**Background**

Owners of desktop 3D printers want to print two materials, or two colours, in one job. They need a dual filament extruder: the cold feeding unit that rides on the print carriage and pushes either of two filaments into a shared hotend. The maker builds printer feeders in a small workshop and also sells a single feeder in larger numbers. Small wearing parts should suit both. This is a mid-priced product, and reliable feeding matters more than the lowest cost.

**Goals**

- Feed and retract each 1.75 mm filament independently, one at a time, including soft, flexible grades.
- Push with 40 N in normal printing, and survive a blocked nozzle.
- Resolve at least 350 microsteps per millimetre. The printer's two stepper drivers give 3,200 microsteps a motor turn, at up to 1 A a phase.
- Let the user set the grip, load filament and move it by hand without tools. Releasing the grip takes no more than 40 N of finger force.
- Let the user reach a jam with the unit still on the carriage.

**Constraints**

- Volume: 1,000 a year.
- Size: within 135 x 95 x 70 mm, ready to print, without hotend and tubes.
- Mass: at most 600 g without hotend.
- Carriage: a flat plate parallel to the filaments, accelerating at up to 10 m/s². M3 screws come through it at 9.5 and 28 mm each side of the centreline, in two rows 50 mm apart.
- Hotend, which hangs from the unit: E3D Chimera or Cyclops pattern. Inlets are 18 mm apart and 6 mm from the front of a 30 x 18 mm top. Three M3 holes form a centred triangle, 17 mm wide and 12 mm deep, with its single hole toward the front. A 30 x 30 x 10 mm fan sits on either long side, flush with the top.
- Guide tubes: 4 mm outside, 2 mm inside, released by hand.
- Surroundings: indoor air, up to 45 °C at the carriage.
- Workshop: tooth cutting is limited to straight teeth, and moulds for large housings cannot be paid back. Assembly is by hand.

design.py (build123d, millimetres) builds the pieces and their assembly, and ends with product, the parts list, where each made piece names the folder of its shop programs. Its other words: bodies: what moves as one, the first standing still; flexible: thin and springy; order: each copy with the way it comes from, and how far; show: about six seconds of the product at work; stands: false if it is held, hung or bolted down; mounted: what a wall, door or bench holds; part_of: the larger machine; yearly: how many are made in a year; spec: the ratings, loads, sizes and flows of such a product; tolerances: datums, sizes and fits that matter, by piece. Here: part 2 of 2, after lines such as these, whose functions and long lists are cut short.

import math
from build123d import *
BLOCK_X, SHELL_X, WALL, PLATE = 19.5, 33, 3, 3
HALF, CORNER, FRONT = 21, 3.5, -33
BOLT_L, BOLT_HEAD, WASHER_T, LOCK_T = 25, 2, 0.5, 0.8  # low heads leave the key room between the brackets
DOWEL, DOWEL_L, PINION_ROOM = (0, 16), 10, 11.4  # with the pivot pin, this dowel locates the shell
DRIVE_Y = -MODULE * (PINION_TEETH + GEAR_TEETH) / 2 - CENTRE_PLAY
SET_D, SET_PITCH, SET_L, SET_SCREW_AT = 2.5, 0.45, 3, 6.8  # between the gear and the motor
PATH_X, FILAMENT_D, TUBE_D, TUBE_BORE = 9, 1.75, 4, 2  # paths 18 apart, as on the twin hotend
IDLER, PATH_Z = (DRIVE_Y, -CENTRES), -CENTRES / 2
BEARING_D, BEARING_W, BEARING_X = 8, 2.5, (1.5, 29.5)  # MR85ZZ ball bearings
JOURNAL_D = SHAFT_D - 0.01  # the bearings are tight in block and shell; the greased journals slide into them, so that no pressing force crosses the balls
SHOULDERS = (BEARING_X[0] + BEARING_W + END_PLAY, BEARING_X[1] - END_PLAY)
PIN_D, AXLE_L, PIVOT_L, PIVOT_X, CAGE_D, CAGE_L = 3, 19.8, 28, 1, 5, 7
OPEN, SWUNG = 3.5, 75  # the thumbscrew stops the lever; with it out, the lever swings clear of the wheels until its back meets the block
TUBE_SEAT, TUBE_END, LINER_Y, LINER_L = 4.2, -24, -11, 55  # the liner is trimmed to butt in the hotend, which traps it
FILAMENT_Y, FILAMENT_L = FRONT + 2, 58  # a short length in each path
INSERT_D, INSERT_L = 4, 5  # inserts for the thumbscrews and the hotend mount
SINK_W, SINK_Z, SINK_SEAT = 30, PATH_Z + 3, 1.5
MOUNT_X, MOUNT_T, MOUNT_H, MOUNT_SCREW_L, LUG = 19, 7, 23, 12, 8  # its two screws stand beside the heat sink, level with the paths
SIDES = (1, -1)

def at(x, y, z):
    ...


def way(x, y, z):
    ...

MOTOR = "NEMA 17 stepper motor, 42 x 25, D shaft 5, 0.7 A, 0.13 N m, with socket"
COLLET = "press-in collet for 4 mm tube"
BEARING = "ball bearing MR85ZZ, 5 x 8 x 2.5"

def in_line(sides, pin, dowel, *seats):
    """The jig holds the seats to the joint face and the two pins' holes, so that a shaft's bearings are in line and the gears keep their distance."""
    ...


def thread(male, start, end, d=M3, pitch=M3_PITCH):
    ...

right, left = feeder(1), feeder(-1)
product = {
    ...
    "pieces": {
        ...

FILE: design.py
        "Motor stack": {"bought": MOTOR, "material": "laminated steel", "finish": "#262422 paint", "grams": 85},
        "Motor rear cap": {"bought": MOTOR, "material": "die-cast aluminium", "finish": "black paint", "grams": 28},
        "Motor shaft": {"bought": MOTOR, "material": "stainless steel 303", "finish": "ground steel", "grams": 4},
        "Motor board": {"bought": MOTOR, "material": "FR4", "finish": "#1f9a68 plastic", "grams": 0.3},
        "Motor socket": {"bought": MOTOR, "material": "PA6", "finish": "white plastic", "grams": 0.4},
        "Motor pins": {"bought": MOTOR, "material": "brass", "finish": "tin", "grams": 0.03},
        "Motor screw": {"bought": MOTOR, "material": "steel", "finish": "zinc steel", "grams": 0.25},
        "Collet ring": {"bought": COLLET, "material": "brass", "finish": "brass", "grams": 0.7},
        "Collet": {"bought": COLLET, "material": "acetal (POM)", "finish": "black plastic", "grams": 0.1},
        "Collet clip": {"bought": "collet clip for 4 mm tube", "material": "acetal (POM)", "finish": "black plastic", "grams": 0.05, "flexible": True},
        "Housing screw": {"bought": "low-head socket cap screw M3 x 25, DIN 7984, with thread lock", "material": "steel", "finish": "blackened steel", "grams": 1.5,
                          "threads": [thread(True, [0, 0, 0], [0, 0, -BOLT_L])]},
        "Mount screw": {"bought": "low-head socket cap screw M3 x 12, DIN 7984, with thread lock", "material": "steel", "finish": "blackened steel", "grams": 0.8,
                        "threads": [thread(True, [0, 0, 0], [0, 0, -MOUNT_SCREW_L])]},
        "Lock washer": {"bought": "spring lock washer M3, DIN 127 B, 3.1 x 6.2 x 0.8", "material": "spring steel", "finish": "blackened steel", "grams": 0.11},
        "Washer": {"bought": "ISO7089 M3"},
        "Set screw": {"bought": f"ISO4026 M{SET_D}x{SET_L}"},  # set with thread lock
        "Bearing outer ring": {"bought": BEARING, "material": "bearing steel 100Cr6", "finish": "ground steel", "grams": 0.2},
        "Bearing inner ring": {"bought": BEARING, "material": "bearing steel 100Cr6", "finish": "ground steel", "grams": 0.2},
        "Needle cage": {"bought": "needle roller cage K3x5x7", "material": "bearing steel 100Cr6", "finish": "ground steel", "grams": 0.3},
        "Axle": {"bought": "needle roller 3 x 19.8, 0/-0.004, DIN 5402", "material": "hardened steel, 60 HRC", "finish": "ground steel", "grams": 1.1},
        "Pivot pin": {"bought": f"ISO2338 3x{PIVOT_L}"},
        "Dowel": {"bought": f"ISO2338 3x{DOWEL_L}"},
        "Shoulder washer": {"bought": "nylon shoulder washer M3.5", "material": "PA6", "finish": "black plastic", "grams": 0.03},
        "Insert": {"bought": f"INSERT M3x{INSERT_L}"},
        "Filament": {"bought": "soft filament 1.75", "material": "TPU", "finish": "orange plastic", "grams": 0.2},  # the user's, and no part of the unit
    },
    "bodies": {"frame": ["Block-1"], **right["bodies"], **left["bodies"]},
    **{key: right[key] + left[key] for key in ("joins", "joints", "stops", "couples", "followers", "springs")},
    "order": [{"put": ["Block-1"]}, *right["order"], *left["order"],
              *[{"put": copies, "from": way(0, 1, 0), "travel": LINER_L / 2} for copies in (["Hotend mount-1"], ["Washer-7", "Washer-8"], ["Mount screw-1", "Mount screw-2"])],
              {"put": ["Filament-1", "Filament-2"], "from": way(0, -1, 0), "travel": FILAMENT_L + 6}],  # with the levers held open
    "tolerances": {"Block": in_line(SIDES, PIVOT_X + 1, BLOCK_X - 2, (BEARING_X[0] + 1, DRIVE_Y, 0)),
                   **{shell: in_line([side], PIVOT_X + PIVOT_L - 1, BLOCK_X + 2, (BEARING_X[1] + 1, DRIVE_Y, 0), (SHELL_X + 1, 0, 0))
                      for shell, side in zip(("Right shell", "Left shell"), SIDES)},
                   "Drive shaft": {"features": [{"at": [JOURNAL_D / 2, 0, z], "size": [-0.006, 0.002]} for z in (SHOULDERS[0] - 1, SHOULDERS[1] + 1)]},
                   "Idler wheel": {"features": [{"at": [0, 0, PATH_X], "size": [-0.006, 0.002]}]}},

    "spec": {"grams": 500, "mates": [["Bracket-1", "NEMA 17"], ["Bracket-2", "NEMA 17"], ["Bracket-1", "M3"], ["Bracket-2", "M3"], ["Hotend mount-1", "holes 17"]],
             "work": [{"drive": f"{hand} motor", "by": "motor", "out": f"{hand} feed", "newtons": 40, "rated": 130} for hand in ("right", "left")],
             "loads": [*[{"joint": f"{hand} release", "newtons": 60} for hand in ("right", "left")],
                       {"on": "Hotend mount-1", "newtons": 100, "way": way(0, 1, 0), "at": at(0, HALF + MOUNT_T - SINK_SEAT, PATH_Z)}]},  # a blocked nozzle stalls the motor
    "show": [{"move": {"right release": OPEN, "left release": OPEN}, "seconds": 0.5}, {"move": {"right release": 0, "left release": 0}, "seconds": 0.5},
             {"move": {"right tension": 360, "left tension": 360}, "seconds": 0.7},
             {"move": {"right motor": 1440}, "seconds": 1.4}, {"move": {"right motor": -360, "left motor": 1440}, "seconds": 1.8}, {"move": {"left motor": -360}, "seconds": 1.4}],
}
